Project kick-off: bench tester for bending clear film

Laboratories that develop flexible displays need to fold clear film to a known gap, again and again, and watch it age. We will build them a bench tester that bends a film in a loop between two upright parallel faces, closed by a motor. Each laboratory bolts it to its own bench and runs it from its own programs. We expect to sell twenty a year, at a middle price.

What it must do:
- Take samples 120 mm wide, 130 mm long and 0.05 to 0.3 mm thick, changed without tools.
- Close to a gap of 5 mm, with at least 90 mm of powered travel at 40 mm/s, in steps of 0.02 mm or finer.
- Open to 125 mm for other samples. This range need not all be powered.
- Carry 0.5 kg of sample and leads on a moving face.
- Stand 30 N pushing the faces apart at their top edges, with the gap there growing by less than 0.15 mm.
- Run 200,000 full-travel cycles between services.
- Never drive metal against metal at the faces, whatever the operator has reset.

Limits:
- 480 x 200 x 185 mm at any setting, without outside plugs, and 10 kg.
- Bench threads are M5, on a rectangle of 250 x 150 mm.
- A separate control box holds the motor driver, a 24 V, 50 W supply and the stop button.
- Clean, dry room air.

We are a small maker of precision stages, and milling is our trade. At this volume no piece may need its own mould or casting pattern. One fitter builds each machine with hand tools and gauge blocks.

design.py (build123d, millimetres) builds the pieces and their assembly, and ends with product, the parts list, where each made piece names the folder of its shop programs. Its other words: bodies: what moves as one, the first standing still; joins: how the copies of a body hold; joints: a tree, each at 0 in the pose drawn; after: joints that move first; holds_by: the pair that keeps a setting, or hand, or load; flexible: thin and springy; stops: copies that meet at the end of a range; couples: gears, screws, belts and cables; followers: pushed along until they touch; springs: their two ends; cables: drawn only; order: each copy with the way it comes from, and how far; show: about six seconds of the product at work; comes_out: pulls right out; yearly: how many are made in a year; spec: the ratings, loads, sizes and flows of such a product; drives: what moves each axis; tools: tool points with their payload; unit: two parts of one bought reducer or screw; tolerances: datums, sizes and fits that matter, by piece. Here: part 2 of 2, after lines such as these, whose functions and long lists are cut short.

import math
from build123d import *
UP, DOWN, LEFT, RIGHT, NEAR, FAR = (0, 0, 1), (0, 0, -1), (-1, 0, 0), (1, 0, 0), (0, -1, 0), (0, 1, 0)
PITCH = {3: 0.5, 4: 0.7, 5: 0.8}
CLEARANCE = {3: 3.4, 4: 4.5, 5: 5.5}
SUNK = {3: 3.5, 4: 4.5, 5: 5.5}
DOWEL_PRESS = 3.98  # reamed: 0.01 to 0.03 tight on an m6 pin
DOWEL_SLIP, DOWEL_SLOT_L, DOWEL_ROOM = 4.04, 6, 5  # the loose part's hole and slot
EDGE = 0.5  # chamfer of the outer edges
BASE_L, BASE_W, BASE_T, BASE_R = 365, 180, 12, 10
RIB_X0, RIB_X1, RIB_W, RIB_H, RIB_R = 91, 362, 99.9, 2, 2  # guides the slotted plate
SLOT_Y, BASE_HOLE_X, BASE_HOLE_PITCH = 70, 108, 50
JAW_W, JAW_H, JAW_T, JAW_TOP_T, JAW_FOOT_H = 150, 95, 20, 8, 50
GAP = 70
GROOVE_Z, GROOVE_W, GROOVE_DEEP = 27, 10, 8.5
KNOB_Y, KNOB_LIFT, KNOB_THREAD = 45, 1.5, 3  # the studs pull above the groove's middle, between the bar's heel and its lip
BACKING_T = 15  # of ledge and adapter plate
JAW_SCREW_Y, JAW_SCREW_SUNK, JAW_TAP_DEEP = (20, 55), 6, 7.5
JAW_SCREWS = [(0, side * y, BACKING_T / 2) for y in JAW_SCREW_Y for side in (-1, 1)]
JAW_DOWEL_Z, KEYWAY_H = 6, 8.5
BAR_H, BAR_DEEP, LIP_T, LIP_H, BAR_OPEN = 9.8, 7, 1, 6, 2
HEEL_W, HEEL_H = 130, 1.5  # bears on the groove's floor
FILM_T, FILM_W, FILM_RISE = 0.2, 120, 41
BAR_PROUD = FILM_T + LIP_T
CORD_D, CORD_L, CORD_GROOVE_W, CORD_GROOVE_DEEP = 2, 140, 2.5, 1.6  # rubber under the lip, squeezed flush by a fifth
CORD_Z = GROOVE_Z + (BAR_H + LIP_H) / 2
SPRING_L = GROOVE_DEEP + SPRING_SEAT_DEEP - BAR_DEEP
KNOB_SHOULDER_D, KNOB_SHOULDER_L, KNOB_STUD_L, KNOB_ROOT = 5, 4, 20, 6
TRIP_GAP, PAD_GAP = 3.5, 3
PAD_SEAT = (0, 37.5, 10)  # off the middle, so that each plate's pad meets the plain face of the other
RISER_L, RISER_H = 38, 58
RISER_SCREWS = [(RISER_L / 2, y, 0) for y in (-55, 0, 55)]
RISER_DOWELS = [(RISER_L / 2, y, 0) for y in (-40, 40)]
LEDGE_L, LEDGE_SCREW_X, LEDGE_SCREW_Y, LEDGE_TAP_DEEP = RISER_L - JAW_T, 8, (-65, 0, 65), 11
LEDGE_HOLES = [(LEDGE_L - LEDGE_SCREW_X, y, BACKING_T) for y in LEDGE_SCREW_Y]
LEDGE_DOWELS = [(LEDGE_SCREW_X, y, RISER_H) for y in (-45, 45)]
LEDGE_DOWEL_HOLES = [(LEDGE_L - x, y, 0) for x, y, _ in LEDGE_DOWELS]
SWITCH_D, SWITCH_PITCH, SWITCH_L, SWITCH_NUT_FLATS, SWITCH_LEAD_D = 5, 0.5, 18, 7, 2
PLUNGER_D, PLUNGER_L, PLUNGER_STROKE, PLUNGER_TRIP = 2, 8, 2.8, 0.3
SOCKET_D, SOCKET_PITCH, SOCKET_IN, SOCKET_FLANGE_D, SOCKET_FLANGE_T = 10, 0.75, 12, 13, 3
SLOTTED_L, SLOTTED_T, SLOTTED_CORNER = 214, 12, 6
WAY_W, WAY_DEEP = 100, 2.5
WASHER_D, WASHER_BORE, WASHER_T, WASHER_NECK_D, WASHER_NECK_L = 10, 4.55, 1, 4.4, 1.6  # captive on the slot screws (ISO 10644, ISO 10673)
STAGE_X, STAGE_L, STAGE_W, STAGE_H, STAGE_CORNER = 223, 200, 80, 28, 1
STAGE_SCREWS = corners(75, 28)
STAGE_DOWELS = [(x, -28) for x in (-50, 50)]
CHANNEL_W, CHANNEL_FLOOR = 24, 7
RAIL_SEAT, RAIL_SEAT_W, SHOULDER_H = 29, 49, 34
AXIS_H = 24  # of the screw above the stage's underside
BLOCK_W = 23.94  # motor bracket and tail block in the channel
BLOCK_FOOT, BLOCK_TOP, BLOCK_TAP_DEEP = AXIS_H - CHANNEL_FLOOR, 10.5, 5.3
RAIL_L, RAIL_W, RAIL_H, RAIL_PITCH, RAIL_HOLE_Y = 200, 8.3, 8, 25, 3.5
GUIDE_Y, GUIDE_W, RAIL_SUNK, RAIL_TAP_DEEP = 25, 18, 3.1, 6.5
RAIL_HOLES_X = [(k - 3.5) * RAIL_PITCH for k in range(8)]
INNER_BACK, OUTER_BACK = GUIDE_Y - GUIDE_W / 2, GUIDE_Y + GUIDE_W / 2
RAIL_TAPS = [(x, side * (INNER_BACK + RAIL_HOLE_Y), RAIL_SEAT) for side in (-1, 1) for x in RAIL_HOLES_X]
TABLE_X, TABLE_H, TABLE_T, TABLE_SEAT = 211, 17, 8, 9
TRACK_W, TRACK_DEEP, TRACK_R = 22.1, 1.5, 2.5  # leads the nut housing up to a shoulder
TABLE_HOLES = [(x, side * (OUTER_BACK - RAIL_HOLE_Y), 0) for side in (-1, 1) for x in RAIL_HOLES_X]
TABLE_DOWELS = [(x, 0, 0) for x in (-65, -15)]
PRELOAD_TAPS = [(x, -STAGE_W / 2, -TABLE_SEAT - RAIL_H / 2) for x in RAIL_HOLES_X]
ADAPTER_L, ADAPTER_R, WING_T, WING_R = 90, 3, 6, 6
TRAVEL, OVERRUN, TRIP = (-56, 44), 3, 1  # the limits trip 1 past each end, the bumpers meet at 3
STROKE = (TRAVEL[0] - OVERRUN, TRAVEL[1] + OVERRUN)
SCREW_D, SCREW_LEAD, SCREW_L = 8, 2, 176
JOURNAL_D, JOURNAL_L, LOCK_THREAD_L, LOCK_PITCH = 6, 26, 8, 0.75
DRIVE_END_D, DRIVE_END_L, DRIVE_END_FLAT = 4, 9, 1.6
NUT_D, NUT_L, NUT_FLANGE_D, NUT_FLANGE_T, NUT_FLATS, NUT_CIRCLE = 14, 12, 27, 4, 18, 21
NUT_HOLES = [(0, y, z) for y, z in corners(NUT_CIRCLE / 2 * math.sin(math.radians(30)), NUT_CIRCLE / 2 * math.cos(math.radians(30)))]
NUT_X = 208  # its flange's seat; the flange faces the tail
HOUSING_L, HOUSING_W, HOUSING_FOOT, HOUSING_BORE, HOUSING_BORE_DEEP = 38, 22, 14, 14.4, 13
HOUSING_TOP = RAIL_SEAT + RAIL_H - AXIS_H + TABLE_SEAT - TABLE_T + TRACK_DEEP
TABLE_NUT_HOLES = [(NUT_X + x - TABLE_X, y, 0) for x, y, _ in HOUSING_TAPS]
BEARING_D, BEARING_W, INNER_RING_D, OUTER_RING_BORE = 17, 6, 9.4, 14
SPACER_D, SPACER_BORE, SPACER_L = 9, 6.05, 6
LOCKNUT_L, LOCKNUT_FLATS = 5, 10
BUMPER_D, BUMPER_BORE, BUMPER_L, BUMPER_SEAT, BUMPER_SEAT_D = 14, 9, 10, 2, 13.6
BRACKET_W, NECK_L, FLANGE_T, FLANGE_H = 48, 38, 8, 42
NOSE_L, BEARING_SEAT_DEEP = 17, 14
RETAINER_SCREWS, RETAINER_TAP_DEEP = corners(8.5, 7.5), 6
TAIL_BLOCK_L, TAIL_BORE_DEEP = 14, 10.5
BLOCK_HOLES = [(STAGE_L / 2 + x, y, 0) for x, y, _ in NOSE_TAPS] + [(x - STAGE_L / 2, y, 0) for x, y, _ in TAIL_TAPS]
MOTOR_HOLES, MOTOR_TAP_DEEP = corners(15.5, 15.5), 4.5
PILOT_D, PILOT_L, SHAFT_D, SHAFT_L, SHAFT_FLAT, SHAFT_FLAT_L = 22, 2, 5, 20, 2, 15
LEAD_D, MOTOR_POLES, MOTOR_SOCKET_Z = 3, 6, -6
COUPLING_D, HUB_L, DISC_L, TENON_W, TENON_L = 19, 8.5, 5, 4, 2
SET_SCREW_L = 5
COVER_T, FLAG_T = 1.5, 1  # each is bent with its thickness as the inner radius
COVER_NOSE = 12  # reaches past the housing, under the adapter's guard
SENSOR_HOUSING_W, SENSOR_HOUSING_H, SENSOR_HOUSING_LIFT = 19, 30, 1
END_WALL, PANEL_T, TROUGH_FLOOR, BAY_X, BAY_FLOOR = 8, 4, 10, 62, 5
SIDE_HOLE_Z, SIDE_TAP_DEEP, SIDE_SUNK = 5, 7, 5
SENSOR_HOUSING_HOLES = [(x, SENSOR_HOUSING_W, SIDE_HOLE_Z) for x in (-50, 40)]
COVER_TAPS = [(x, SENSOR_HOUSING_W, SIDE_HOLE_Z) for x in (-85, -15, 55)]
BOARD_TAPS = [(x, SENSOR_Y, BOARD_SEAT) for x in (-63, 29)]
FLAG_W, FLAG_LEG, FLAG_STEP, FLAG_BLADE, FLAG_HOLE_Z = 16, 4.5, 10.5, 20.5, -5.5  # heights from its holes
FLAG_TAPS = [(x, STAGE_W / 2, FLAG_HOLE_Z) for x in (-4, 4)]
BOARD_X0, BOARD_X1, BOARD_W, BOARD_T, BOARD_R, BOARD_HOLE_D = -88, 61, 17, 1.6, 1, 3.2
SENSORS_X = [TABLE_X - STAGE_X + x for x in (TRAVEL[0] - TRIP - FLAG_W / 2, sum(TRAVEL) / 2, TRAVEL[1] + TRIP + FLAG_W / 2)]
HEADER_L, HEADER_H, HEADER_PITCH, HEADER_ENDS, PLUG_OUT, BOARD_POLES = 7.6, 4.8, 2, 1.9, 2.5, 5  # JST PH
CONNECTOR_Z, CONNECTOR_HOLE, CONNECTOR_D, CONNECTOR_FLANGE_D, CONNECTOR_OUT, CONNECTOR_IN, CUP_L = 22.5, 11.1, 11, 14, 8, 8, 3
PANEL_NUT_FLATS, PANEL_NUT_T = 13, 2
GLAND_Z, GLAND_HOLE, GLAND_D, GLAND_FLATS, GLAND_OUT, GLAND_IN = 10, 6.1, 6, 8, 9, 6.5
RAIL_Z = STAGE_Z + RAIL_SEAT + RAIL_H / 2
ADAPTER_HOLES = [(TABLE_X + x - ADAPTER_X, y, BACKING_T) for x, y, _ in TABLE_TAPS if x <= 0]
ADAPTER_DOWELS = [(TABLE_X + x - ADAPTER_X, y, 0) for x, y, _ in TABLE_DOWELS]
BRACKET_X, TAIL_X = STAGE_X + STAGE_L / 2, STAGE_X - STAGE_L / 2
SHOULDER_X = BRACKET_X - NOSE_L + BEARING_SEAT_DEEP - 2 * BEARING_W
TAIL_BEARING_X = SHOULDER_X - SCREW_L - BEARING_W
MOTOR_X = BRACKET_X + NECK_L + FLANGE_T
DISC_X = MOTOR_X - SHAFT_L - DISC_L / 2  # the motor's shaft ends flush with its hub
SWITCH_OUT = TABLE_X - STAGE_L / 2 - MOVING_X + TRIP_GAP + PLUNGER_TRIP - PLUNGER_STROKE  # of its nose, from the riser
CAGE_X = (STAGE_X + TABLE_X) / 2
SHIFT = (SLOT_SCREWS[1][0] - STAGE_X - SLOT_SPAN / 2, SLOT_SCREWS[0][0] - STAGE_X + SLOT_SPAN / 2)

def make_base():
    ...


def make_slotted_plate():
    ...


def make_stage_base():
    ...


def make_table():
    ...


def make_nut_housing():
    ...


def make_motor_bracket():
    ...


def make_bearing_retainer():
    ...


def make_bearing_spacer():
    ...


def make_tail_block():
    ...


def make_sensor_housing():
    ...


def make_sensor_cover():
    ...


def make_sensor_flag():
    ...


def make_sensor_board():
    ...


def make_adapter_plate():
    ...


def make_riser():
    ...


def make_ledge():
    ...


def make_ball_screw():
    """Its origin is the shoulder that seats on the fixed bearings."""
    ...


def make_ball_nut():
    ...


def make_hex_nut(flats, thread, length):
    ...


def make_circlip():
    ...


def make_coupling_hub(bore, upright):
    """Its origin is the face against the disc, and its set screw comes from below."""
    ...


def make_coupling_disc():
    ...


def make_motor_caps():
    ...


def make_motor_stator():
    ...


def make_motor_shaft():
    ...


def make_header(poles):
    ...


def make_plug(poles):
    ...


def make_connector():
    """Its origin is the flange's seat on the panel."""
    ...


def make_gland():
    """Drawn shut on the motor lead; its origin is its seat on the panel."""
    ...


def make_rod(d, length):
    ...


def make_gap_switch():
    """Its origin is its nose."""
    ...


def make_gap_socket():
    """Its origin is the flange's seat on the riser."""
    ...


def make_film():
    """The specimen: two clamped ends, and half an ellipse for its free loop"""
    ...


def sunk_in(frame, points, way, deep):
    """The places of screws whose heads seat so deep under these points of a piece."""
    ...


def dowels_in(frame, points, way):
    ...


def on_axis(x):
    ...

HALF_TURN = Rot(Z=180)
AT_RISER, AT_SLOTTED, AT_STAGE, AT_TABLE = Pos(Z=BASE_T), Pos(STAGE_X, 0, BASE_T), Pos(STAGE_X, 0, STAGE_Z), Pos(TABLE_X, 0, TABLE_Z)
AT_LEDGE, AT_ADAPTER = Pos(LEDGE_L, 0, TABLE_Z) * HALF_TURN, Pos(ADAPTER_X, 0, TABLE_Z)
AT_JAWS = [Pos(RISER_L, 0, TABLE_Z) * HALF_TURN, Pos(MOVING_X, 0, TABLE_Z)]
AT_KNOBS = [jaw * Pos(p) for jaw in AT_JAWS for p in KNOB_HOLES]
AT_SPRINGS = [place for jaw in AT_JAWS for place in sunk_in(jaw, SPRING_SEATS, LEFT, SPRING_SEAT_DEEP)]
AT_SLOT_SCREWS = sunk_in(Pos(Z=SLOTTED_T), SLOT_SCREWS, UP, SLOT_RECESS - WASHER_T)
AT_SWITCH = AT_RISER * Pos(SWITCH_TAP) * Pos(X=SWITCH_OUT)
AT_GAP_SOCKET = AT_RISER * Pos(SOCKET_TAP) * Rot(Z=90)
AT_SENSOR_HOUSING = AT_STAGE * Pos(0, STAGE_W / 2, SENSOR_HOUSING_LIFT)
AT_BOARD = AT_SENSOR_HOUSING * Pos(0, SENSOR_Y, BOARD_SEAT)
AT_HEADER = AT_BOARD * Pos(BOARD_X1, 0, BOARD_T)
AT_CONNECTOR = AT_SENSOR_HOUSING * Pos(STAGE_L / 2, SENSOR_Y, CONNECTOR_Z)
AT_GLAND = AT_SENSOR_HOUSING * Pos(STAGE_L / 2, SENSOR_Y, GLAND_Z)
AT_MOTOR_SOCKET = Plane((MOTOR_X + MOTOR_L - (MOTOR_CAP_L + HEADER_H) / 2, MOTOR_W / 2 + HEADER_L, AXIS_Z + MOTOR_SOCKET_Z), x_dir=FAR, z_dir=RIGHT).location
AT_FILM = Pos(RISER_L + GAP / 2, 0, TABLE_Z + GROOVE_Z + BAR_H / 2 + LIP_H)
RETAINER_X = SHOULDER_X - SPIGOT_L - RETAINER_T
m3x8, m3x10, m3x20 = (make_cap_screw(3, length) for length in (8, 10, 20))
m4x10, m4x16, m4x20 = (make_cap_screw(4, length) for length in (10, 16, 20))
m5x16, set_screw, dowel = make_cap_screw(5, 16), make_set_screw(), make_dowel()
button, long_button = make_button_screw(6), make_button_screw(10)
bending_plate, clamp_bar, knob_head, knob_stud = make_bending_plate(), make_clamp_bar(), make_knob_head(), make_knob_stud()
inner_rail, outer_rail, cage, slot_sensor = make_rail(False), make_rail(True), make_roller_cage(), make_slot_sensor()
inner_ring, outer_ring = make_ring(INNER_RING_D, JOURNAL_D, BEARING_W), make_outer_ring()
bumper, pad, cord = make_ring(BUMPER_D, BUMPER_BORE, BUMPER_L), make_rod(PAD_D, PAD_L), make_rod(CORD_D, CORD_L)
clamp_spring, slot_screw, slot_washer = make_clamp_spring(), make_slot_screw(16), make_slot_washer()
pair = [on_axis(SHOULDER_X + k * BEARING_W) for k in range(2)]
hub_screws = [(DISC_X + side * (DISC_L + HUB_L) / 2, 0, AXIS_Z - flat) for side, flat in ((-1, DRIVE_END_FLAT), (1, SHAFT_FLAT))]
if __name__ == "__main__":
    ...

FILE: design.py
    assembly = Compound(children=[
        Pos() * make_base(),  # Base-1
        AT_RISER * make_riser(),  # Riser-1
        *[place * m5x16 for place in sunk_in(Pos(), RISER_SCREWS, DOWN, SUNK[5])],  # Riser screw
        *[place * dowel for place in dowels_in(AT_RISER, RISER_DOWELS, UP)],  # Riser dowel
        AT_SWITCH * make_gap_switch(),  # Gap switch-1
        AT_SWITCH * Pos(X=PLUNGER_STROKE - PLUNGER_L) * make_rod(PLUNGER_D, PLUNGER_L),  # Gap switch plunger-1
        AT_SWITCH * Pos(X=-SWITCH_OUT) * make_hex_nut(SWITCH_NUT_FLATS, SWITCH_D, PANEL_NUT_T),  # Gap switch nut-1
        AT_GAP_SOCKET * make_gap_socket(),  # Gap socket-1
        *[place * dowel for place in dowels_in(AT_RISER, LEDGE_DOWELS, UP)],  # Ledge dowel
        AT_LEDGE * make_ledge(),  # Ledge-1
        *[place * m4x20 for place in sunk_in(AT_LEDGE, LEDGE_HOLES, UP, SUNK[4])],  # Ledge screw
        *[jaw * bending_plate for jaw in AT_JAWS],  # Bending plate
        *[place * m4x20 for jaw in AT_JAWS for place in sunk_in(jaw, JAW_SCREWS, LEFT, JAW_SCREW_SUNK)],  # Plate screw
        *[place * dowel for jaw in AT_JAWS for place in dowels_in(jaw, [(JAW_T, 0, JAW_DOWEL_Z)], RIGHT)],  # Plate dowel
        *[jaw * Pos(PAD_SEAT) * Pos(X=-PAD_GAP) * pad for jaw in AT_JAWS],  # Jaw pad
        *[jaw * Pos(CORD_GROOVE_DEEP - CORD_D / 2, -CORD_L / 2, CORD_Z) * Rot(Z=90) * cord for jaw in AT_JAWS],  # Grip cord
        *[place * clamp_spring for place in AT_SPRINGS],  # Clamp spring
        *[jaw * Pos(Z=GROOVE_Z) * clamp_bar for jaw in AT_JAWS],  # Clamp bar
        *[place * knob_head for place in AT_KNOBS],  # Knob
        *[place * knob_stud for place in AT_KNOBS],  # Knob stud
        AT_FILM * make_film(),  # Film-1
        AT_SLOTTED * make_slotted_plate(),  # Slotted plate-1
        *[place * slot_screw for place in AT_SLOT_SCREWS],  # Slot screw
        *[place * slot_washer for place in AT_SLOT_SCREWS],  # Slot washer
        *[place * m5x16 for place in sunk_in(AT_SLOTTED, [(x, y, WAY_DEEP) for x, y in STAGE_SCREWS], DOWN, SUNK[5])],  # Stage screw
        *[place * dowel for place in dowels_in(AT_STAGE, [(x, y, 0) for x, y in STAGE_DOWELS], UP)],  # Stage dowel
        AT_STAGE * make_stage_base(),  # Stage base-1
        *[Pos(STAGE_X, y, RAIL_Z) * Rot(Z=turn) * inner_rail for y, turn in ((-GUIDE_Y, 0), (GUIDE_Y, 180))],  # Inner rail
        *[Pos(CAGE_X, y, RAIL_Z) * cage for y in (-GUIDE_Y, GUIDE_Y)],  # Roller cage
        *[Pos(TABLE_X, y, RAIL_Z) * Rot(Z=turn) * outer_rail for y, turn in ((-GUIDE_Y, 180), (GUIDE_Y, 0))],  # Outer rail
        *[place * m3x10 for place in sunk_in(AT_STAGE, RAIL_TAPS, UP, RAIL_SUNK - RAIL_H)],  # Rail screw
        AT_TABLE * make_table(),  # Table-1
        *[place * m4x10 for place in sunk_in(AT_TABLE, TABLE_HOLES, UP, SUNK[4])],  # Table screw
        *[place * set_screw for place in sunk_in(AT_TABLE, PRELOAD_TAPS, NEAR, STAGE_W / 2 - OUTER_BACK - SET_SCREW_L)],  # Preload screw, thread lock
        *[place * dowel for place in dowels_in(AT_TABLE, TABLE_DOWELS, UP)],  # Table dowel
        AT_ADAPTER * make_adapter_plate(),  # Adapter plate-1
        *[place * m4x16 for place in sunk_in(AT_ADAPTER, ADAPTER_HOLES, UP, SUNK[4])],  # Adapter screw
        on_axis(NUT_X) * make_nut_housing(),  # Nut housing-1
        *[place * m4x10 for place in sunk_in(AT_TABLE, TABLE_NUT_HOLES, UP, SUNK[4])],  # Nut housing screw
        on_axis(NUT_X) * HALF_TURN * make_ball_nut(),  # Ball nut-1
        *[place * m3x10 for place in sunk_in(on_axis(NUT_X), NUT_HOLES, LEFT, -NUT_FLANGE_T)],  # Flange screw
        on_axis(SHOULDER_X) * make_ball_screw(),  # Ball screw-1
        on_axis(BRACKET_X) * make_motor_bracket(),  # Motor bracket-1
        *[place * m3x8 for place in sunk_in(AT_STAGE, BLOCK_HOLES, DOWN, SUNK[3])],  # Block screw
        *[place * outer_ring for place in pair],  # Thrust bearing outer ring
        *[place * inner_ring for place in pair],  # Thrust bearing inner ring
        on_axis(SHOULDER_X) * make_bearing_retainer(),  # Bearing retainer-1
        *[place * long_button for place in sunk_in(on_axis(RETAINER_X), [(0, y, z) for y, z in RETAINER_SCREWS], LEFT, 0)],  # Retainer screw
        on_axis(SHOULDER_X + 2 * BEARING_W) * Rot(Y=90) * make_bearing_spacer(),  # Bearing spacer-1
        on_axis(SHOULDER_X + 2 * BEARING_W + SPACER_L) * make_hex_nut(LOCKNUT_FLATS, JOURNAL_D, LOCKNUT_L),  # Locknut-1
        on_axis(TAIL_X) * make_tail_block(),  # Tail block-1
        on_axis(TAIL_BEARING_X) * outer_ring,  # Tail bearing outer ring-1
        on_axis(TAIL_BEARING_X) * inner_ring,  # Tail bearing inner ring-1
        on_axis(TAIL_BEARING_X) * make_circlip(),  # Circlip-1
        *[on_axis(x) * bumper for x in (TAIL_X + TAIL_BLOCK_L - BUMPER_SEAT, RETAINER_X + BUMPER_SEAT - BUMPER_L)],  # Bumper
        on_axis(DISC_X - DISC_L / 2) * HALF_TURN * make_coupling_hub(DRIVE_END_D, False),  # Coupling driven hub-1
        on_axis(DISC_X) * make_coupling_disc(),  # Coupling disc-1
        on_axis(DISC_X + DISC_L / 2) * make_coupling_hub(SHAFT_D, True),  # Coupling motor hub-1
        *[place * set_screw for place in sunk_in(Pos(), hub_screws, DOWN, -SET_SCREW_L)],  # Hub screw, thread lock
        on_axis(MOTOR_X) * make_motor_caps(),  # Motor caps-1
        on_axis(MOTOR_X) * make_motor_stator(),  # Motor stator-1
        on_axis(MOTOR_X) * make_motor_shaft(),  # Motor shaft-1
        AT_MOTOR_SOCKET * make_header(MOTOR_POLES),  # Motor socket-1
        AT_MOTOR_SOCKET * make_plug(MOTOR_POLES),  # Motor plug-1
        *[place * m3x8 for place in sunk_in(on_axis(BRACKET_X), [(NECK_L, y, z) for y, z in MOTOR_HOLES], LEFT, SUNK[3])],  # Motor screw
        AT_SENSOR_HOUSING * make_sensor_housing(),  # Sensor housing-1
        *[place * m3x20 for place in sunk_in(AT_SENSOR_HOUSING, SENSOR_HOUSING_HOLES, FAR, SIDE_SUNK)],  # Sensor housing screw
        AT_BOARD * make_sensor_board(),  # Sensor board-1
        *[AT_BOARD * Pos(x, 0, BOARD_T) * slot_sensor for x in SENSORS_X],  # Slot sensor
        AT_HEADER * make_header(BOARD_POLES),  # Board header-1
        AT_HEADER * make_plug(BOARD_POLES),  # Board plug-1
        *[place * button for place in sunk_in(AT_SENSOR_HOUSING, BOARD_TAPS, UP, -BOARD_T)],  # Board screw
        AT_CONNECTOR * make_connector(),  # Connector-1
        AT_CONNECTOR * Pos(X=-PANEL_T - PANEL_NUT_T) * make_hex_nut(PANEL_NUT_FLATS, CONNECTOR_D, PANEL_NUT_T),  # Connector nut-1
        AT_GLAND * make_gland(),  # Cable gland-1
        AT_GLAND * Pos(X=-PANEL_T - PANEL_NUT_T) * make_hex_nut(GLAND_FLATS, GLAND_D, PANEL_NUT_T),  # Gland nut-1
        AT_TABLE * Pos(0, STAGE_W / 2, FLAG_HOLE_Z) * make_sensor_flag(),  # Sensor flag-1
        *[place * button for place in sunk_in(AT_TABLE, FLAG_TAPS, FAR, -FLAG_T)],  # Flag screw
        AT_SENSOR_HOUSING * Pos(-COVER_NOSE / 2, SENSOR_HOUSING_W, 0) * make_sensor_cover(),  # Sensor cover-1
        *[place * button for place in sunk_in(AT_SENSOR_HOUSING, COVER_TAPS, FAR, -COVER_T)],  # Cover screw
    ])


def copies(name, last, first=1):
    return [f"{name}-{k}" for k in range(first, last + 1)]


def made(name, material="aluminium 6061-T6", finish="black anodised"):
    return {name: {"folder": name.lower().replace(" ", "_"), "material": material, "finish": finish}}


def standard(bought, *names):
    return {name: {"bought": bought, "finish": "stainless steel"} for name in names}


def thread(male, d, pitch, start, end):
    return {"male": male, "d": d, "pitch": pitch, "from": list(start), "to": list(end)}


def put(names, way, travel):
    return {"put": [names] if isinstance(names, str) else names, "from": list(way), "travel": travel}


def near(place, x=0, y=0, z=0):
    return list(place.position + (x, y, z))


def drawing(datums, *features):
    return {"general": "ISO 2768-mK", "datums": [list(point) for point in datums], "features": [feature for some in features for feature in some]}


def faces_within(band, *points):
    return [{"at": list(point), "place": band} for point in points]


def flanks_within(band, x, width, z):
    return faces_within(band, (x, -width / 2, z), (x, width / 2, z))


def holes_within(zone, d, points, way, deep, **more):
    return [{"at": [at - deep * out for at, out in zip(point, way)], "d": d, "position": zone, **more} for point in points]


GUIDE = "crossed roller guide 3 x 200, 25 rollers, cage led by an anti-creep rack and pinion, 3.4 kN"
BALL_SCREW = f"ball screw and nut {SCREW_D} x {SCREW_LEAD}, thread {SCREW_L} long, 1.3 kN"
THRUST_BEARING = "angular contact ball bearing 706, 6 x 17 x 6, matched back to back"
TAIL_BEARING = "ball bearing 606 ZZ, 6 x 17 x 6"
COUPLING = "Oldham coupling 19 x 22, bores 4 and 5, 1.2 N m"
MOTOR = "NEMA stepper motor 17, 42 x 40, D shaft 5 x 20, 1.7 A, 0.42 N m"
KNOB = "ribbed thumb screw M3 x 20 with shoulder, head 15 x 11"
SLOT_SCREW = "socket cap screw M5 x 16 with captive washer 10 x 1"
GAP_SWITCH = "precision plunger limit switch M5 x 0.5, normally closed, stroke 2.8, trips at 0.3, repeats to 0.005, 24 V 20 mA"
KNOB_TURNS, KNOB_OUT = (360 * way / PITCH[KNOB_THREAD] for way in (BAR_OPEN, GROOVE_DEEP))
SHOW_SHIFT = -10  # the gap then runs from 4 to 104

product = {
    "name": "Film bending tester with a motorised linear stage",
    "yearly": 20,
    "pieces": {
        **made("Base"), **made("Riser"), **made("Ledge"), **made("Bending plate"), **made("Clamp bar", "FR4", "green"),
        **made("Slotted plate"), **made("Stage base"), **made("Table"), **made("Adapter plate"), **made("Nut housing"),
        **made("Motor bracket"), **made("Bearing retainer"), **made("Tail block"), **made("Sensor housing"),
        **made("Bearing spacer", "stainless steel 303", "stainless steel"),
        **made("Sensor cover", "aluminium 5052-H32"), **made("Sensor flag", "aluminium 5052-H32"),
        **made("Sensor board", "FR4", "green"),
        **made("Clamp spring", "stainless spring steel 301", "stainless steel"),
        **standard("ISO4762 M5x16", "Riser screw", "Stage screw"),
        "Slot screw": {"bought": SLOT_SCREW, "material": "stainless steel 304", "finish": "stainless steel", "grams": 4.3, "threads": [
            thread(True, 5, PITCH[5], (0, 0, -16), (0, 0, -WASHER_NECK_L))]},
        "Slot washer": {"bought": SLOT_SCREW, "material": "stainless steel 304", "finish": "stainless steel", "grams": 0.5},
        **standard("ISO4762 M4x20", "Ledge screw", "Plate screw"),
        **standard("ISO4762 M4x16", "Adapter screw"),
        **standard("ISO4762 M4x10", "Table screw", "Nut housing screw"),
        **standard("ISO4762 M3x20", "Sensor housing screw"),
        **standard("ISO4762 M3x10", "Rail screw", "Flange screw"),
        **standard("ISO7380 M3x10", "Retainer screw"),
        **standard("ISO4762 M3x8", "Block screw", "Motor screw"),
        **standard("ISO7380 M3x6", "Board screw", "Flag screw", "Cover screw"),
        "Preload screw, thread lock": {"bought": "ISO4026 M3x5", "finish": "blackened steel"},
        "Hub screw, thread lock": {"bought": "ISO4026 M3x5", "finish": "stainless steel"},
        **standard("ISO2338 4x10", "Riser dowel", "Ledge dowel", "Plate dowel", "Stage dowel", "Table dowel"),
        "Inner rail": {"bought": GUIDE, "material": "bearing steel", "finish": "ground steel", "grams": 92},
        "Roller cage": {"bought": GUIDE, "material": "bearing steel", "finish": "bright steel", "grams": 7},
        "Outer rail": {"bought": GUIDE, "material": "bearing steel", "finish": "ground steel", "grams": 92, "threads": [
            thread(False, 4, PITCH[4], (x, GUIDE_W / 2 - RAIL_HOLE_Y, RAIL_H / 2), (x, GUIDE_W / 2 - RAIL_HOLE_Y, RAIL_SUNK - RAIL_H / 2)) for x in RAIL_HOLES_X]},
        "Ball screw": {"bought": BALL_SCREW, "material": "bearing steel", "finish": "bright steel", "grams": 74, "threads": [
            thread(True, SCREW_D, SCREW_LEAD, (-SCREW_L, 0, 0), (0, 0, 0)),
            thread(True, JOURNAL_D, LOCK_PITCH, (JOURNAL_L, 0, 0), (JOURNAL_L - LOCK_THREAD_L, 0, 0))]},
        "Ball nut": {"bought": BALL_SCREW, "material": "bearing steel", "finish": "grey steel", "grams": 19, "threads": [
            thread(False, SCREW_D, SCREW_LEAD, (-NUT_L, 0, 0), (NUT_FLANGE_T, 0, 0))]},
        "Thrust bearing outer ring": {"bought": THRUST_BEARING, "material": "bearing steel", "finish": "ground steel", "grams": 4},
        "Thrust bearing inner ring": {"bought": THRUST_BEARING, "material": "bearing steel", "finish": "ground steel", "grams": 2},
        "Tail bearing outer ring": {"bought": TAIL_BEARING, "material": "bearing steel", "finish": "ground steel", "grams": 4},
        "Tail bearing inner ring": {"bought": TAIL_BEARING, "material": "bearing steel", "finish": "ground steel", "grams": 2},
        "Locknut": {"bought": "all-metal self-locking hex nut M6 x 0.75, 10 across flats, 5 high", "material": "steel C45", "finish": "blackened steel", "grams": 3, "threads": [
            thread(False, JOURNAL_D, LOCK_PITCH, (0, 0, 0), (LOCKNUT_L, 0, 0))]},
        "Circlip": {"bought": "shaft circlip DIN 471 6 x 0.7, groove 5.7 x 0.8", "material": "spring steel", "finish": "blackened spring steel", "grams": 0.15, "flexible": True},
        "Bumper": {"bought": "polyurethane ring bumper 14 x 9 x 10, 90 Shore A", "material": "TPU", "finish": "black rubber", "grams": 1},
        "Jaw pad": {"bought": "polyurethane round bumper 12 x 8, 90 Shore A", "material": "TPU", "finish": "black rubber", "grams": 1.1},
        "Grip cord": {"bought": f"round rubber cord {CORD_D} x {CORD_L}, NBR 70 Shore A", "material": "rubber NBR", "finish": "black rubber", "grams": 0.55},
        "Gap switch": {"bought": GAP_SWITCH, "material": "stainless steel 303", "finish": "stainless steel", "grams": 3, "threads": [
            thread(True, SWITCH_D, SWITCH_PITCH, (-SWITCH_L, 0, 0), (0, 0, 0))]},
        "Gap switch plunger": {"bought": GAP_SWITCH, "material": "stainless steel 420, hardened", "finish": "ground steel", "grams": 0.2},
        "Gap switch nut": {"bought": "hex panel nut M5 x 0.5, 7 across flats", "material": "stainless steel 303", "finish": "stainless steel", "grams": 0.4, "threads": [
            thread(False, SWITCH_D, SWITCH_PITCH, (0, 0, 0), (PANEL_NUT_T, 0, 0))]},
        "Gap socket": {"bought": "keyed M8 screw-in flange socket, 3 pins, thread M10 x 0.75, 60 V, 3 A", "material": "brass, nickel plated", "finish": "nickel", "grams": 6, "threads": [
            thread(True, SOCKET_D, SOCKET_PITCH, (-SOCKET_IN, 0, 0), (0, 0, 0))]},
        **{name: {"bought": COUPLING, "material": "aluminium", "finish": "aluminium", "grams": 5.5, "threads": [
            thread(False, 3, PITCH[3], (HUB_L / 2, 0, -COUPLING_D / 2), (HUB_L / 2, 0, -bore / 2))]} for name, bore in (("Coupling driven hub", DRIVE_END_D), ("Coupling motor hub", SHAFT_D))},
        "Coupling disc": {"bought": COUPLING, "material": "acetal (POM)", "finish": "#c4d860 plastic", "grams": 1},
        "Motor caps": {"bought": MOTOR, "material": "die-cast aluminium", "finish": "aluminium", "grams": 56, "threads": [
            thread(False, 3, PITCH[3], (0, y, z), (MOTOR_TAP_DEEP, y, z)) for y, z in MOTOR_HOLES]},
        "Motor stator": {"bought": MOTOR, "material": "laminated steel", "finish": "dark grey paint", "grams": 220},
        "Motor shaft": {"bought": MOTOR, "material": "stainless steel 303", "finish": "ground steel", "grams": 4},
        "Motor socket": {"bought": MOTOR, "material": "PA6", "finish": "white plastic", "grams": 0.3},
        "Motor plug": {"bought": "JST PH plug PHR-6, keyed, 2 A", "material": "PA6", "finish": "white plastic", "grams": 0.3},
        "Knob": {"bought": KNOB, "material": "PA6", "finish": "#2c3034 plastic", "grams": 2},
        "Knob stud": {"bought": KNOB, "material": "stainless steel 303", "finish": "stainless steel", "grams": 3, "threads": [
            thread(True, KNOB_THREAD, PITCH[KNOB_THREAD], (-KNOB_STUD_L, 0, 0), (0, 0, 0))]},
        "Slot sensor": {"bought": "optical slot sensor ITR9608-F, 5 mm gap, 5 V, as limit or home switch", "material": "PC", "finish": "black plastic", "grams": 0.6},
        "Board header": {"bought": "JST PH header S5B-PH-K, 5 pins, 2 A", "material": "PA6", "finish": "white plastic", "grams": 0.3},
        "Board plug": {"bought": "JST PH plug PHR-5, keyed, 2 A", "material": "PA6", "finish": "white plastic", "grams": 0.3},
        "Connector": {"bought": "keyed circular panel socket, 12 pins, M11, for the 24 V drive and 5 V sensor supply, 2 A", "material": "brass, nickel plated", "finish": "nickel", "grams": 6, "threads": [
            thread(True, CONNECTOR_D, 0.75, (-CONNECTOR_IN, 0, 0), (0, 0, 0))]},
        "Connector nut": {"bought": "hex panel nut M11 x 0.75, 13 across flats", "material": "brass, nickel plated", "finish": "nickel", "grams": 1, "threads": [
            thread(False, CONNECTOR_D, 0.75, (0, 0, 0), (PANEL_NUT_T, 0, 0))]},
        "Cable gland": {"bought": "miniature cable gland M6 x 1 with strain relief, for a 2 to 3.2 cable, 8 across flats", "material": "brass, nickel plated", "finish": "nickel", "grams": 4, "threads": [
            thread(True, GLAND_D, 1, (-GLAND_IN, 0, 0), (0, 0, 0))]},
        "Gland nut": {"bought": "hex panel nut M6 x 1, 8 across flats", "material": "brass, nickel plated", "finish": "nickel", "grams": 0.5, "threads": [
            thread(False, GLAND_D, 1, (0, 0, 0), (PANEL_NUT_T, 0, 0))]},
        "Film": {"bought": "polyester film specimen 0.2 x 120 x 131", "material": "PET", "finish": "clear", "grams": 4.4, "flexible": True},
    },
    "bodies": {
        "base": ["Base-1"],
        "stage": [
            "Slotted plate-1", "Stage base-1", "Motor bracket-1", "Bearing retainer-1", "Tail block-1", "Tail bearing outer ring-1",
            "Motor caps-1", "Motor stator-1", "Motor socket-1", "Motor plug-1", "Sensor housing-1", "Sensor board-1", "Board header-1", "Board plug-1",
            "Connector-1", "Connector nut-1", "Cable gland-1", "Gland nut-1", "Sensor cover-1",
            *copies("Stage screw", 4), *copies("Stage dowel", 2), *copies("Inner rail", 2), *copies("Rail screw", 16), *copies("Block screw", 6),
            *copies("Thrust bearing outer ring", 2), *copies("Retainer screw", 4), *copies("Bumper", 2), *copies("Motor screw", 4),
            *copies("Sensor housing screw", 2), *copies("Slot sensor", 3), *copies("Board screw", 2), *copies("Cover screw", 3)],
        "table": [
            "Table-1", "Adapter plate-1", "Bending plate-2", "Plate dowel-2", "Jaw pad-2", "Grip cord-2", "Nut housing-1", "Ball nut-1", "Sensor flag-1",
            *copies("Outer rail", 2), *copies("Table screw", 16), *copies("Preload screw, thread lock", 8), *copies("Table dowel", 2), *copies("Adapter screw", 4),
            *copies("Plate screw", 8, 5), *copies("Nut housing screw", 2), *copies("Flange screw", 4), *copies("Flag screw", 2), *copies("Clamp spring", 4, 3)],
        "spindle": [
            "Ball screw-1", "Bearing spacer-1", "Locknut-1", "Tail bearing inner ring-1", "Circlip-1", "Coupling driven hub-1", "Coupling disc-1",
            "Coupling motor hub-1", "Motor shaft-1", *copies("Thrust bearing inner ring", 2), *copies("Hub screw, thread lock", 2)],
        "plunger": ["Gap switch plunger-1"],
        **{f"cage {k}": [f"Roller cage-{k}"] for k in (1, 2)},
        **{f"clamp {k}": [f"Clamp bar-{k}"] for k in (1, 2)},
        **{f"knob {k}": [f"Knob-{k}", f"Knob stud-{k}"] for k in (1, 2, 3, 4)},
    },
    "joins": [
        *[[pin, "Base-1", "press"] for pin in copies("Riser dowel", 2)],
        *[[pin, "Riser-1", "press"] for pin in copies("Ledge dowel", 2)],
        *[[pin, "Slotted plate-1", "press"] for pin in copies("Stage dowel", 2)],
        *[[pin, "Table-1", "press"] for pin in copies("Table dowel", 2)],
        *[[f"{name}-{k}", f"Bending plate-{k}", how] for name, how in (("Plate dowel", "press"), ("Jaw pad", "press"), ("Grip cord", "glue")) for k in (1, 2)],
        ["Bumper-1", "Tail block-1", "press"], ["Bumper-2", "Bearing retainer-1", "press"],
        *[[part, "Sensor board-1", "solder"] for part in (*copies("Slot sensor", 3), "Board header-1")],
        ["Board plug-1", "Board header-1", "snap"], ["Motor plug-1", "Motor socket-1", "snap"],
    ],
    "joints": [
        # The shift is set with the four slot screws slack. Drawn in past -10, it leaves the closing end to the gap switch and the jaw pads, which don't shift with the stage.
        {"name": "shift", "type": "slide", "on": "base", "moves": "stage", "at": near(AT_SLOTTED), "axis": RIGHT, "range": SHIFT, "holds_by": ["Slot washer-1", "Slotted plate-1"]},
        {"name": "bend", "type": "slide", "on": "stage", "moves": "table", "at": near(on_axis(NUT_X)), "axis": RIGHT, "range": STROKE},
        {"name": "screw", "type": "hinge", "on": "stage", "moves": "spindle", "at": near(on_axis(SHOULDER_X)), "axis": RIGHT},
        {"name": "gap switch", "type": "slide", "on": "base", "moves": "plunger", "at": near(AT_SWITCH), "axis": RIGHT, "range": [-PLUNGER_STROKE, 0]},
        *[{"name": f"cage {k}", "type": "slide", "on": "stage", "moves": f"cage {k}", "at": [CAGE_X, y, RAIL_Z], "axis": RIGHT, "range": [end / 2 for end in STROKE]}
          for k, y in ((1, -GUIDE_Y), (2, GUIDE_Y))],
        *[{"name": f"clamp {k}", "type": "slide", "on": body, "moves": f"clamp {k}", "at": near(AT_JAWS[k - 1], z=GROOVE_Z), "axis": way, "range": [0, BAR_OPEN],
           "after": {f"knob {2 * k - 1}": KNOB_TURNS, f"knob {2 * k}": KNOB_TURNS}, "holds_by": [f"Knob stud-{2 * k}", f"Bending plate-{k}"]}
          for k, body, way in ((1, "base", RIGHT), (2, "table", LEFT))],
        *[{"name": f"knob {k}", "type": "screw", "on": f"clamp {jaw}", "moves": f"knob {k}", "at": near(AT_KNOBS[k - 1]), "axis": way, "pitch": PITCH[KNOB_THREAD], "range": [0, KNOB_OUT], "comes_out": True}
          for k, jaw, way in ((1, 1, LEFT), (2, 1, LEFT), (3, 2, RIGHT), (4, 2, RIGHT))],
    ],
    "couples": [
        {"follows": "screw", "drive": "bend", "ratio": -360 / SCREW_LEAD, "between": ["Ball screw-1", "Ball nut-1"], "unit": True},
        *[{"follows": f"cage {k}", "drive": "bend", "ratio": 0.5, "between": [f"Roller cage-{k}", f"Outer rail-{k}"], "unit": True} for k in (1, 2)],
    ],
    "followers": [{"joint": "gap switch", "between": ["Gap switch plunger-1", "Table-1"], "toward": 1}],
    # The bumpers give 3 more before metal meets; the ranges end where they are touched
    "stops": [
        {"joint": "shift", "at": SHIFT[0], "between": ["Slotted plate-1", "Slot screw-2"]},
        {"joint": "shift", "at": SHIFT[1], "between": ["Slotted plate-1", "Slot screw-1"]},
        {"joint": "bend", "at": STROKE[0], "between": ["Ball nut-1", "Bumper-1"]},
        {"joint": "bend", "at": STROKE[1], "between": ["Nut housing-1", "Bumper-2"]},
    ],
    "springs": [
        {"copy": "Film-1", "from": ["base", near(AT_FILM, -GAP / 2, 0, -LIP_H)], "to": ["table", near(AT_FILM, GAP / 2, 0, -LIP_H)]},
        *[{"copy": f"Clamp spring-{k}", "from": [body, near(AT_SPRINGS[k - 1])], "to": [f"clamp {jaw}", near(AT_SPRINGS[k - 1] * Pos(Z=SPRING_L))]}
          for k, body, jaw in ((1, "base", 1), (2, "base", 1), (3, "table", 2), (4, "table", 2))],
    ],
    # Through the screw at 90 %: 0.08 N m is left at 1200 rpm, and the motor pulls out at 0.3 N m when it creeps
    "drives": [{"joint": "bend", "by": ["Motor caps-1", "Motor shaft-1"], "rated": 225, "peak": 850, "speed": 40, "brake": False}],
    "tools": [{"on": "Bending plate-2", "at": near(AT_JAWS[1], z=JAW_FOOT_H), "payload_kg": 0.5}],  # an estimate: a specimen with its leads
    # Supply, from the control box through the connector; its latching stop button takes the power off the stepper driver:
    #   24 V, 1.7 A a phase, from the driver: pins 1 to 4, the motor lead
    #   5 V, 70 mA, from the controller: pins 5 and 6, the sensor lead, to the board and its three slot sensors
    #   closing limit, home and opening limit: pins 7 to 9, the sensor lead, to the controller's inputs, which pull them up to 5 V; each is low while its beam is clear
    #   gap switch, 5 V, 5 mA: pins 1 and 4 of its own socket, its lead in the riser; the control box has it in series with the closing limit, so that either one, or a pulled plug, stops the closing
    "cables": [
        {"d": LEAD_D, "finish": "black rubber", "through": [
            ["stage", near(AT_MOTOR_SOCKET, HEADER_H / 2, PLUG_OUT), FAR],
            ["stage", near(AT_MOTOR_SOCKET, -11, 13, -7), [-1, 0, -0.5]],
            ["stage", near(AT_GLAND, 42, -9, -7), LEFT],
            ["stage", near(AT_GLAND, GLAND_OUT + 4), LEFT],
            ["stage", near(AT_GLAND, -GLAND_IN), LEFT],
            ["stage", near(AT_GLAND, -21, 4, -2), LEFT],
            ["stage", near(AT_GLAND, -31, 5, 7.5), UP],
            ["stage", near(AT_GLAND, -21, 4, 17), RIGHT],
            ["stage", near(AT_CONNECTOR, -CONNECTOR_IN - CUP_L, 2, 2), RIGHT]]},
        {"d": LEAD_D, "finish": "grey rubber", "through": [
            ["stage", near(AT_HEADER, PLUG_OUT, 0, HEADER_H / 2), RIGHT],
            ["stage", near(AT_CONNECTOR, -CONNECTOR_IN - CUP_L, -2, -2), RIGHT]]},
        {"d": SWITCH_LEAD_D, "finish": "black rubber", "through": [
            ["base", near(AT_SWITCH, -SWITCH_L), LEFT],
            ["base", near(AT_SWITCH, -SWITCH_L - 8, 8, -1), FAR],
            ["base", near(AT_GAP_SOCKET, y=-SOCKET_IN - CUP_L), FAR]]},
    ],
    "order": [
        # Two flange screws hold the nut finger-tight until the table runs.
        {"group": "spindle", "steps": [
            {"put": ["Ball screw-1", "Ball nut-1"]}, put("Nut housing-1", RIGHT, 140), put(["Flange screw-1", "Flange screw-3"], LEFT, 15)]},
        {"group": "retainer", "steps": [{"put": ["Bearing retainer-1"]}, put("Bumper-2", LEFT, 10)]},
        {"group": "tail", "steps": [{"put": ["Tail block-1"]}, put("Bumper-1", RIGHT, 10)]},
        {"group": "drive", "steps": [
            {"put": ["Motor bracket-1"]},
            *[put([f"Thrust bearing outer ring-{k}", f"Thrust bearing inner ring-{k}"], LEFT, 20) for k in (2, 1)],
            put("@retainer", LEFT, 10), put(copies("Retainer screw", 4), LEFT, 15), put("@spindle", LEFT, 60),
            put("Bearing spacer-1", RIGHT, 60), put("Locknut-1", RIGHT, 50),
            put(["Coupling driven hub-1", "Coupling disc-1", "Coupling motor hub-1"], RIGHT, 40),
            put(["Motor caps-1", "Motor stator-1", "Motor shaft-1", "Motor socket-1"], RIGHT, 30), put(copies("Motor screw", 4), LEFT, 15),
            put(copies("Hub screw, thread lock", 2), DOWN, 15)]},
        # The far outer rail is screwed tight against its wall; the near one stays slack until the preload is set.
        {"group": "table", "steps": [
            {"put": ["Table-1"]}, put(copies("Table dowel", 2), UP, 12), put(copies("Outer rail", 2), DOWN, 12),
            put(copies("Table screw", 16), UP, 15), put(copies("Preload screw, thread lock", 8), NEAR, 10)]},
        {"group": "board", "steps": [{"put": ["Sensor board-1"]}, put([*copies("Slot sensor", 3), "Board header-1"], UP, 10)]},
        {"group": "sensors", "steps": [
            {"put": ["Sensor housing-1"]}, put("Cable gland-1", RIGHT, 10), put("Gland nut-1", LEFT, 10),
            put("Connector-1", RIGHT, 15), put("Connector nut-1", LEFT, 10),
            put("@board", UP, 25), put(copies("Board screw", 2), UP, 10), put("Board plug-1", RIGHT, 8)]},
        {"group": "slotted plate", "steps": [{"put": ["Slotted plate-1"]}, put(copies("Stage dowel", 2), UP, 12)]},

        {"group": "stage", "steps": [
            {"put": ["Stage base-1"]}, put(copies("Inner rail", 2), UP, 15), put(copies("Rail screw", 16), UP, 15),
            put("@drive", UP, 40), put(copies("Block screw", 4), DOWN, 15),
            # The table is run on from the tail until its shoulder meets the nut housing; the cages roll in between the rails with it. Then the preload is set, and the housing is screwed on with thread lock.
            put(["@table", *copies("Roller cage", 2)], LEFT, 200), put(copies("Nut housing screw", 2), UP, 15),
            # With the table at the motor's end, all four flange screws get thread lock and 1 N m from a straight driver, through the channel's open tail.
            put(["Flange screw-2", "Flange screw-4"], LEFT, 100),
            put("@tail", LEFT, 40), put(["Tail bearing outer ring-1", "Tail bearing inner ring-1"], LEFT, 30), put("Circlip-1", LEFT, 20), put(copies("Block screw", 6, 5), DOWN, 15),
            put("@sensors", FAR, 30), put(copies("Sensor housing screw", 2), FAR, 30), put("Motor plug-1", FAR, 10),
            put("Sensor flag-1", UP, 30), put(copies("Flag screw", 2), FAR, 10), put("Sensor cover-1", FAR, 20), put(copies("Cover screw", 3), FAR, 10),
            put("@slotted plate", DOWN, 15), put(copies("Stage screw", 4), DOWN, 25)]},
        {"group": "riser", "steps": [
            {"put": ["Riser-1"]}, put(copies("Ledge dowel", 2), UP, 12), put("Gap socket-1", FAR, 20),
            put(["Gap switch-1", "Gap switch plunger-1"], RIGHT, 20), put("Gap switch nut-1", RIGHT, 10)]},
        {"group": "base", "steps": [
            {"put": ["Base-1"]}, put(copies("Riser dowel", 2), UP, 12), put("@riser", UP, 15), put(copies("Riser screw", 3), DOWN, 25)]},
        *[{"group": f"jaw {k}", "steps": [{"put": [f"Bending plate-{k}"]}, put(f"Plate dowel-{k}", back, 12), put([f"Jaw pad-{k}", f"Grip cord-{k}"], face, 12)]}
          for k, back, face in ((1, LEFT, RIGHT), (2, RIGHT, LEFT))],
        {"group": "moving jaw", "steps": [{"put": ["Adapter plate-1"]}, put("@jaw 2", LEFT, 15), put(copies("Plate screw", 8, 5), LEFT, 30)]},
        {"group": "fixed jaw", "steps": [{"put": ["Ledge-1"]}, put("@jaw 1", RIGHT, 15), put(copies("Plate screw", 4), RIGHT, 30)]},
        {"put": ["@base"]},
        put("@stage", UP, 30), *[put([f"Slot screw-{k}", f"Slot washer-{k}"], UP, 25) for k in (1, 2, 3, 4)],
        # Both jaws go onto their dowels and are closed on two equal gauge blocks, which takes up the dowels' play, before their screws are tightened. The gap switch is then set on gauge blocks and locked.
        put("@moving jaw", UP, 20), put("@fixed jaw", UP, 20), put(copies("Adapter screw", 4), UP, 25), put(copies("Ledge screw", 3), UP, 30),
        put(copies("Clamp spring", 2), RIGHT, 20), put(copies("Clamp spring", 4, 3), LEFT, 20),
        put("Clamp bar-1", RIGHT, 15), put("Clamp bar-2", LEFT, 15),
        *[put([f"Knob-{k}", f"Knob stud-{k}"], way, 25) for k, way in ((1, LEFT), (2, LEFT), (3, RIGHT), (4, RIGHT))],
        put("Film-1", UP, 70),
    ],
    "show": [
        {"move": {"shift": SHOW_SHIFT}, "seconds": 0.7},
        {"move": {"bend": TRIP_GAP - GAP - SHOW_SHIFT}, "seconds": 1.5},  # the gap is zeroed on the gap switch
        {"move": {"bend": 20}, "seconds": 2},
        {"move": {"bend": TRAVEL[0]}, "seconds": 2},
        {"move": {"bend": 0, "shift": 0}, "seconds": 1.5},
    ],
    # Every fit is cut in one set-up and masked for anodising. Play: blocks in the channel 0.01 to 0.11, rib in its way 0.02 to 0.18, clamp bar in its groove 0.12 to 0.28
    "tolerances": {
        "Motor bracket": drawing(
            [(-NOSE_L / 2, 0, -BLOCK_FOOT), (-NOSE_L / 2, BLOCK_W / 2, 0), (0, BRACKET_W / 2 - EDGE, 0)],
            holes_within(0.04, BEARING_D, [(-NOSE_L, 0, 0)], LEFT, BEARING_W, size="H7", ra=0.8), flanks_within(0.013, -NOSE_L / 2, BLOCK_W, 0)),
        "Tail block": drawing(
            [(TAIL_BLOCK_L / 2, 0, -BLOCK_FOOT), (TAIL_BLOCK_L / 2, BLOCK_W / 2, 0)],
            holes_within(0.04, BEARING_D, [(0, 0, 0)], LEFT, BEARING_W, size="H7", ra=0.8), flanks_within(0.013, TAIL_BLOCK_L / 2, BLOCK_W, 0)),
        "Stage base": drawing(
            [(0, 0, 0), (0, -INNER_BACK, SHOULDER_H - 2 * EDGE)],
            flanks_within(0.015, 0, 2 * (INNER_BACK + RAIL_HOLE_Y), RAIL_SEAT), faces_within(0.015, (0, INNER_BACK, SHOULDER_H - 2 * EDGE)),
            flanks_within(0.013, 0, CHANNEL_W, AXIS_H), faces_within(0.02, (0, 0, CHANNEL_FLOOR)),
            holes_within(0.02, DOWEL_SLIP, [(*STAGE_DOWELS[0], 0)], DOWN, DOWEL_ROOM / 2, size="H7")),
        "Table": drawing(
            [(0, OUTER_BACK - RAIL_HOLE_Y, -TABLE_SEAT), (0, OUTER_BACK, -TABLE_SEAT - RAIL_H / 2)],
            faces_within(0.015, (0, RAIL_HOLE_Y - OUTER_BACK, -TABLE_SEAT)), faces_within(0.02, (0, 0, 0), (STAGE_L / 4, 0, TRACK_DEEP - TABLE_T)),
            flanks_within(0.02, STAGE_L / 4, TRACK_W, TRACK_DEEP / 2 - TABLE_T),
            holes_within(0.15, CLEARANCE[4], TABLE_HOLES, UP, TABLE_SEAT - 2), holes_within(0.04, DOWEL_PRESS, TABLE_DOWELS, UP, DOWEL_ROOM, size="H7")),
        "Nut housing": drawing(
            [(HOUSING_L / 2, 0, HOUSING_TOP), (0, 0, HOUSING_FOOT - 2 * EDGE)], flanks_within(0.02, HOUSING_L / 2, HOUSING_W, 0)),
        "Base": drawing(
            [(RISER_L, 0, BASE_T), (BASE_L / 2, -RIB_W / 2, BASE_T + RIB_H / 2)],
            flanks_within(0.02, BASE_L / 2, RIB_W, BASE_T + RIB_H / 2), holes_within(0.04, DOWEL_PRESS, RISER_DOWELS, DOWN, BASE_T / 2, size="H7")),
        "Slotted plate": drawing(
            [(0, (WAY_W / 2 + SLOT_Y) / 2, 0), (0, -WAY_W / 2, WAY_DEEP / 2)],
            flanks_within(0.02, 0, WAY_W, WAY_DEEP / 2), faces_within(0.02, (0, 0, SLOTTED_T)),
            holes_within(0.04, DOWEL_PRESS, [(x, y, SLOTTED_T) for x, y in STAGE_DOWELS], UP, DOWEL_ROOM, size="H7")),
        "Riser": drawing(
            [(RISER_L / 4, 0, 0), (RISER_L, 0, RISER_H / 2)],
            faces_within(0.02, (RISER_L / 2, 0, RISER_H)), holes_within(0.04, DOWEL_PRESS, LEDGE_DOWELS, UP, DOWEL_ROOM, size="H7"),
            holes_within(0.02, DOWEL_SLIP, RISER_DOWELS[:1], DOWN, DOWEL_ROOM / 2, size="H7")),
        "Ledge": drawing(
            [(LEDGE_L / 2, JAW_SCREW_Y[0], 0), (0, JAW_W / 4, BACKING_T / 2)],
            faces_within(0.015, (0, JAW_W / 4, BACKING_T / 2)), holes_within(0.04, DOWEL_SLIP, LEDGE_DOWEL_HOLES[:1], DOWN, DOWEL_ROOM / 2, size="H7")),
        "Adapter plate": drawing(
            [(ADAPTER_L / 2, 0, 0), (0, JAW_W / 4, BACKING_T / 2)],
            faces_within(0.015, (0, JAW_W / 4, BACKING_T / 2)), holes_within(0.04, DOWEL_SLIP, ADAPTER_DOWELS[:1], DOWN, DOWEL_ROOM / 2, size="H7")),
        "Bending plate": drawing(
            [(JAW_T, 0, GROOVE_Z), (JAW_T / 2, 0, 0)],
            faces_within(0.02, (0, 0, JAW_FOOT_H), (GROOVE_DEEP, 0, GROOVE_Z), *[(GROOVE_DEEP / 2, 0, GROOVE_Z + side * GROOVE_W / 2) for side in (-1, 1)]),
            faces_within(0.05, (CORD_GROOVE_DEEP, 0, CORD_Z))),
        "Clamp bar": drawing(
            [(GROOVE_DEEP, 0, (HEEL_H - BAR_H) / 2), (BAR_DEEP / 2, 0, -BAR_H / 2)],
            faces_within(0.02, (-FILM_T, 0, (BAR_H + LIP_H) / 2), *[(BAR_DEEP / 2, 0, side * BAR_H / 2) for side in (-1, 1)]), faces_within(0.05, (-BAR_PROUD, 0, 0))),
    },
    "spec": {
        "grams": 9000,
        "volts": 24, "watts": 50,
        "mates": [["Motor bracket-1", "NEMA 17"]],
        "loads": [{"on": "Bending plate-2", "newtons": 30, "way": RIGHT, "at": near(AT_JAWS[1], z=JAW_H)},
                  {"on": "Bending plate-1", "newtons": 30, "way": LEFT, "at": near(AT_JAWS[0], z=JAW_H)}],
    },
}
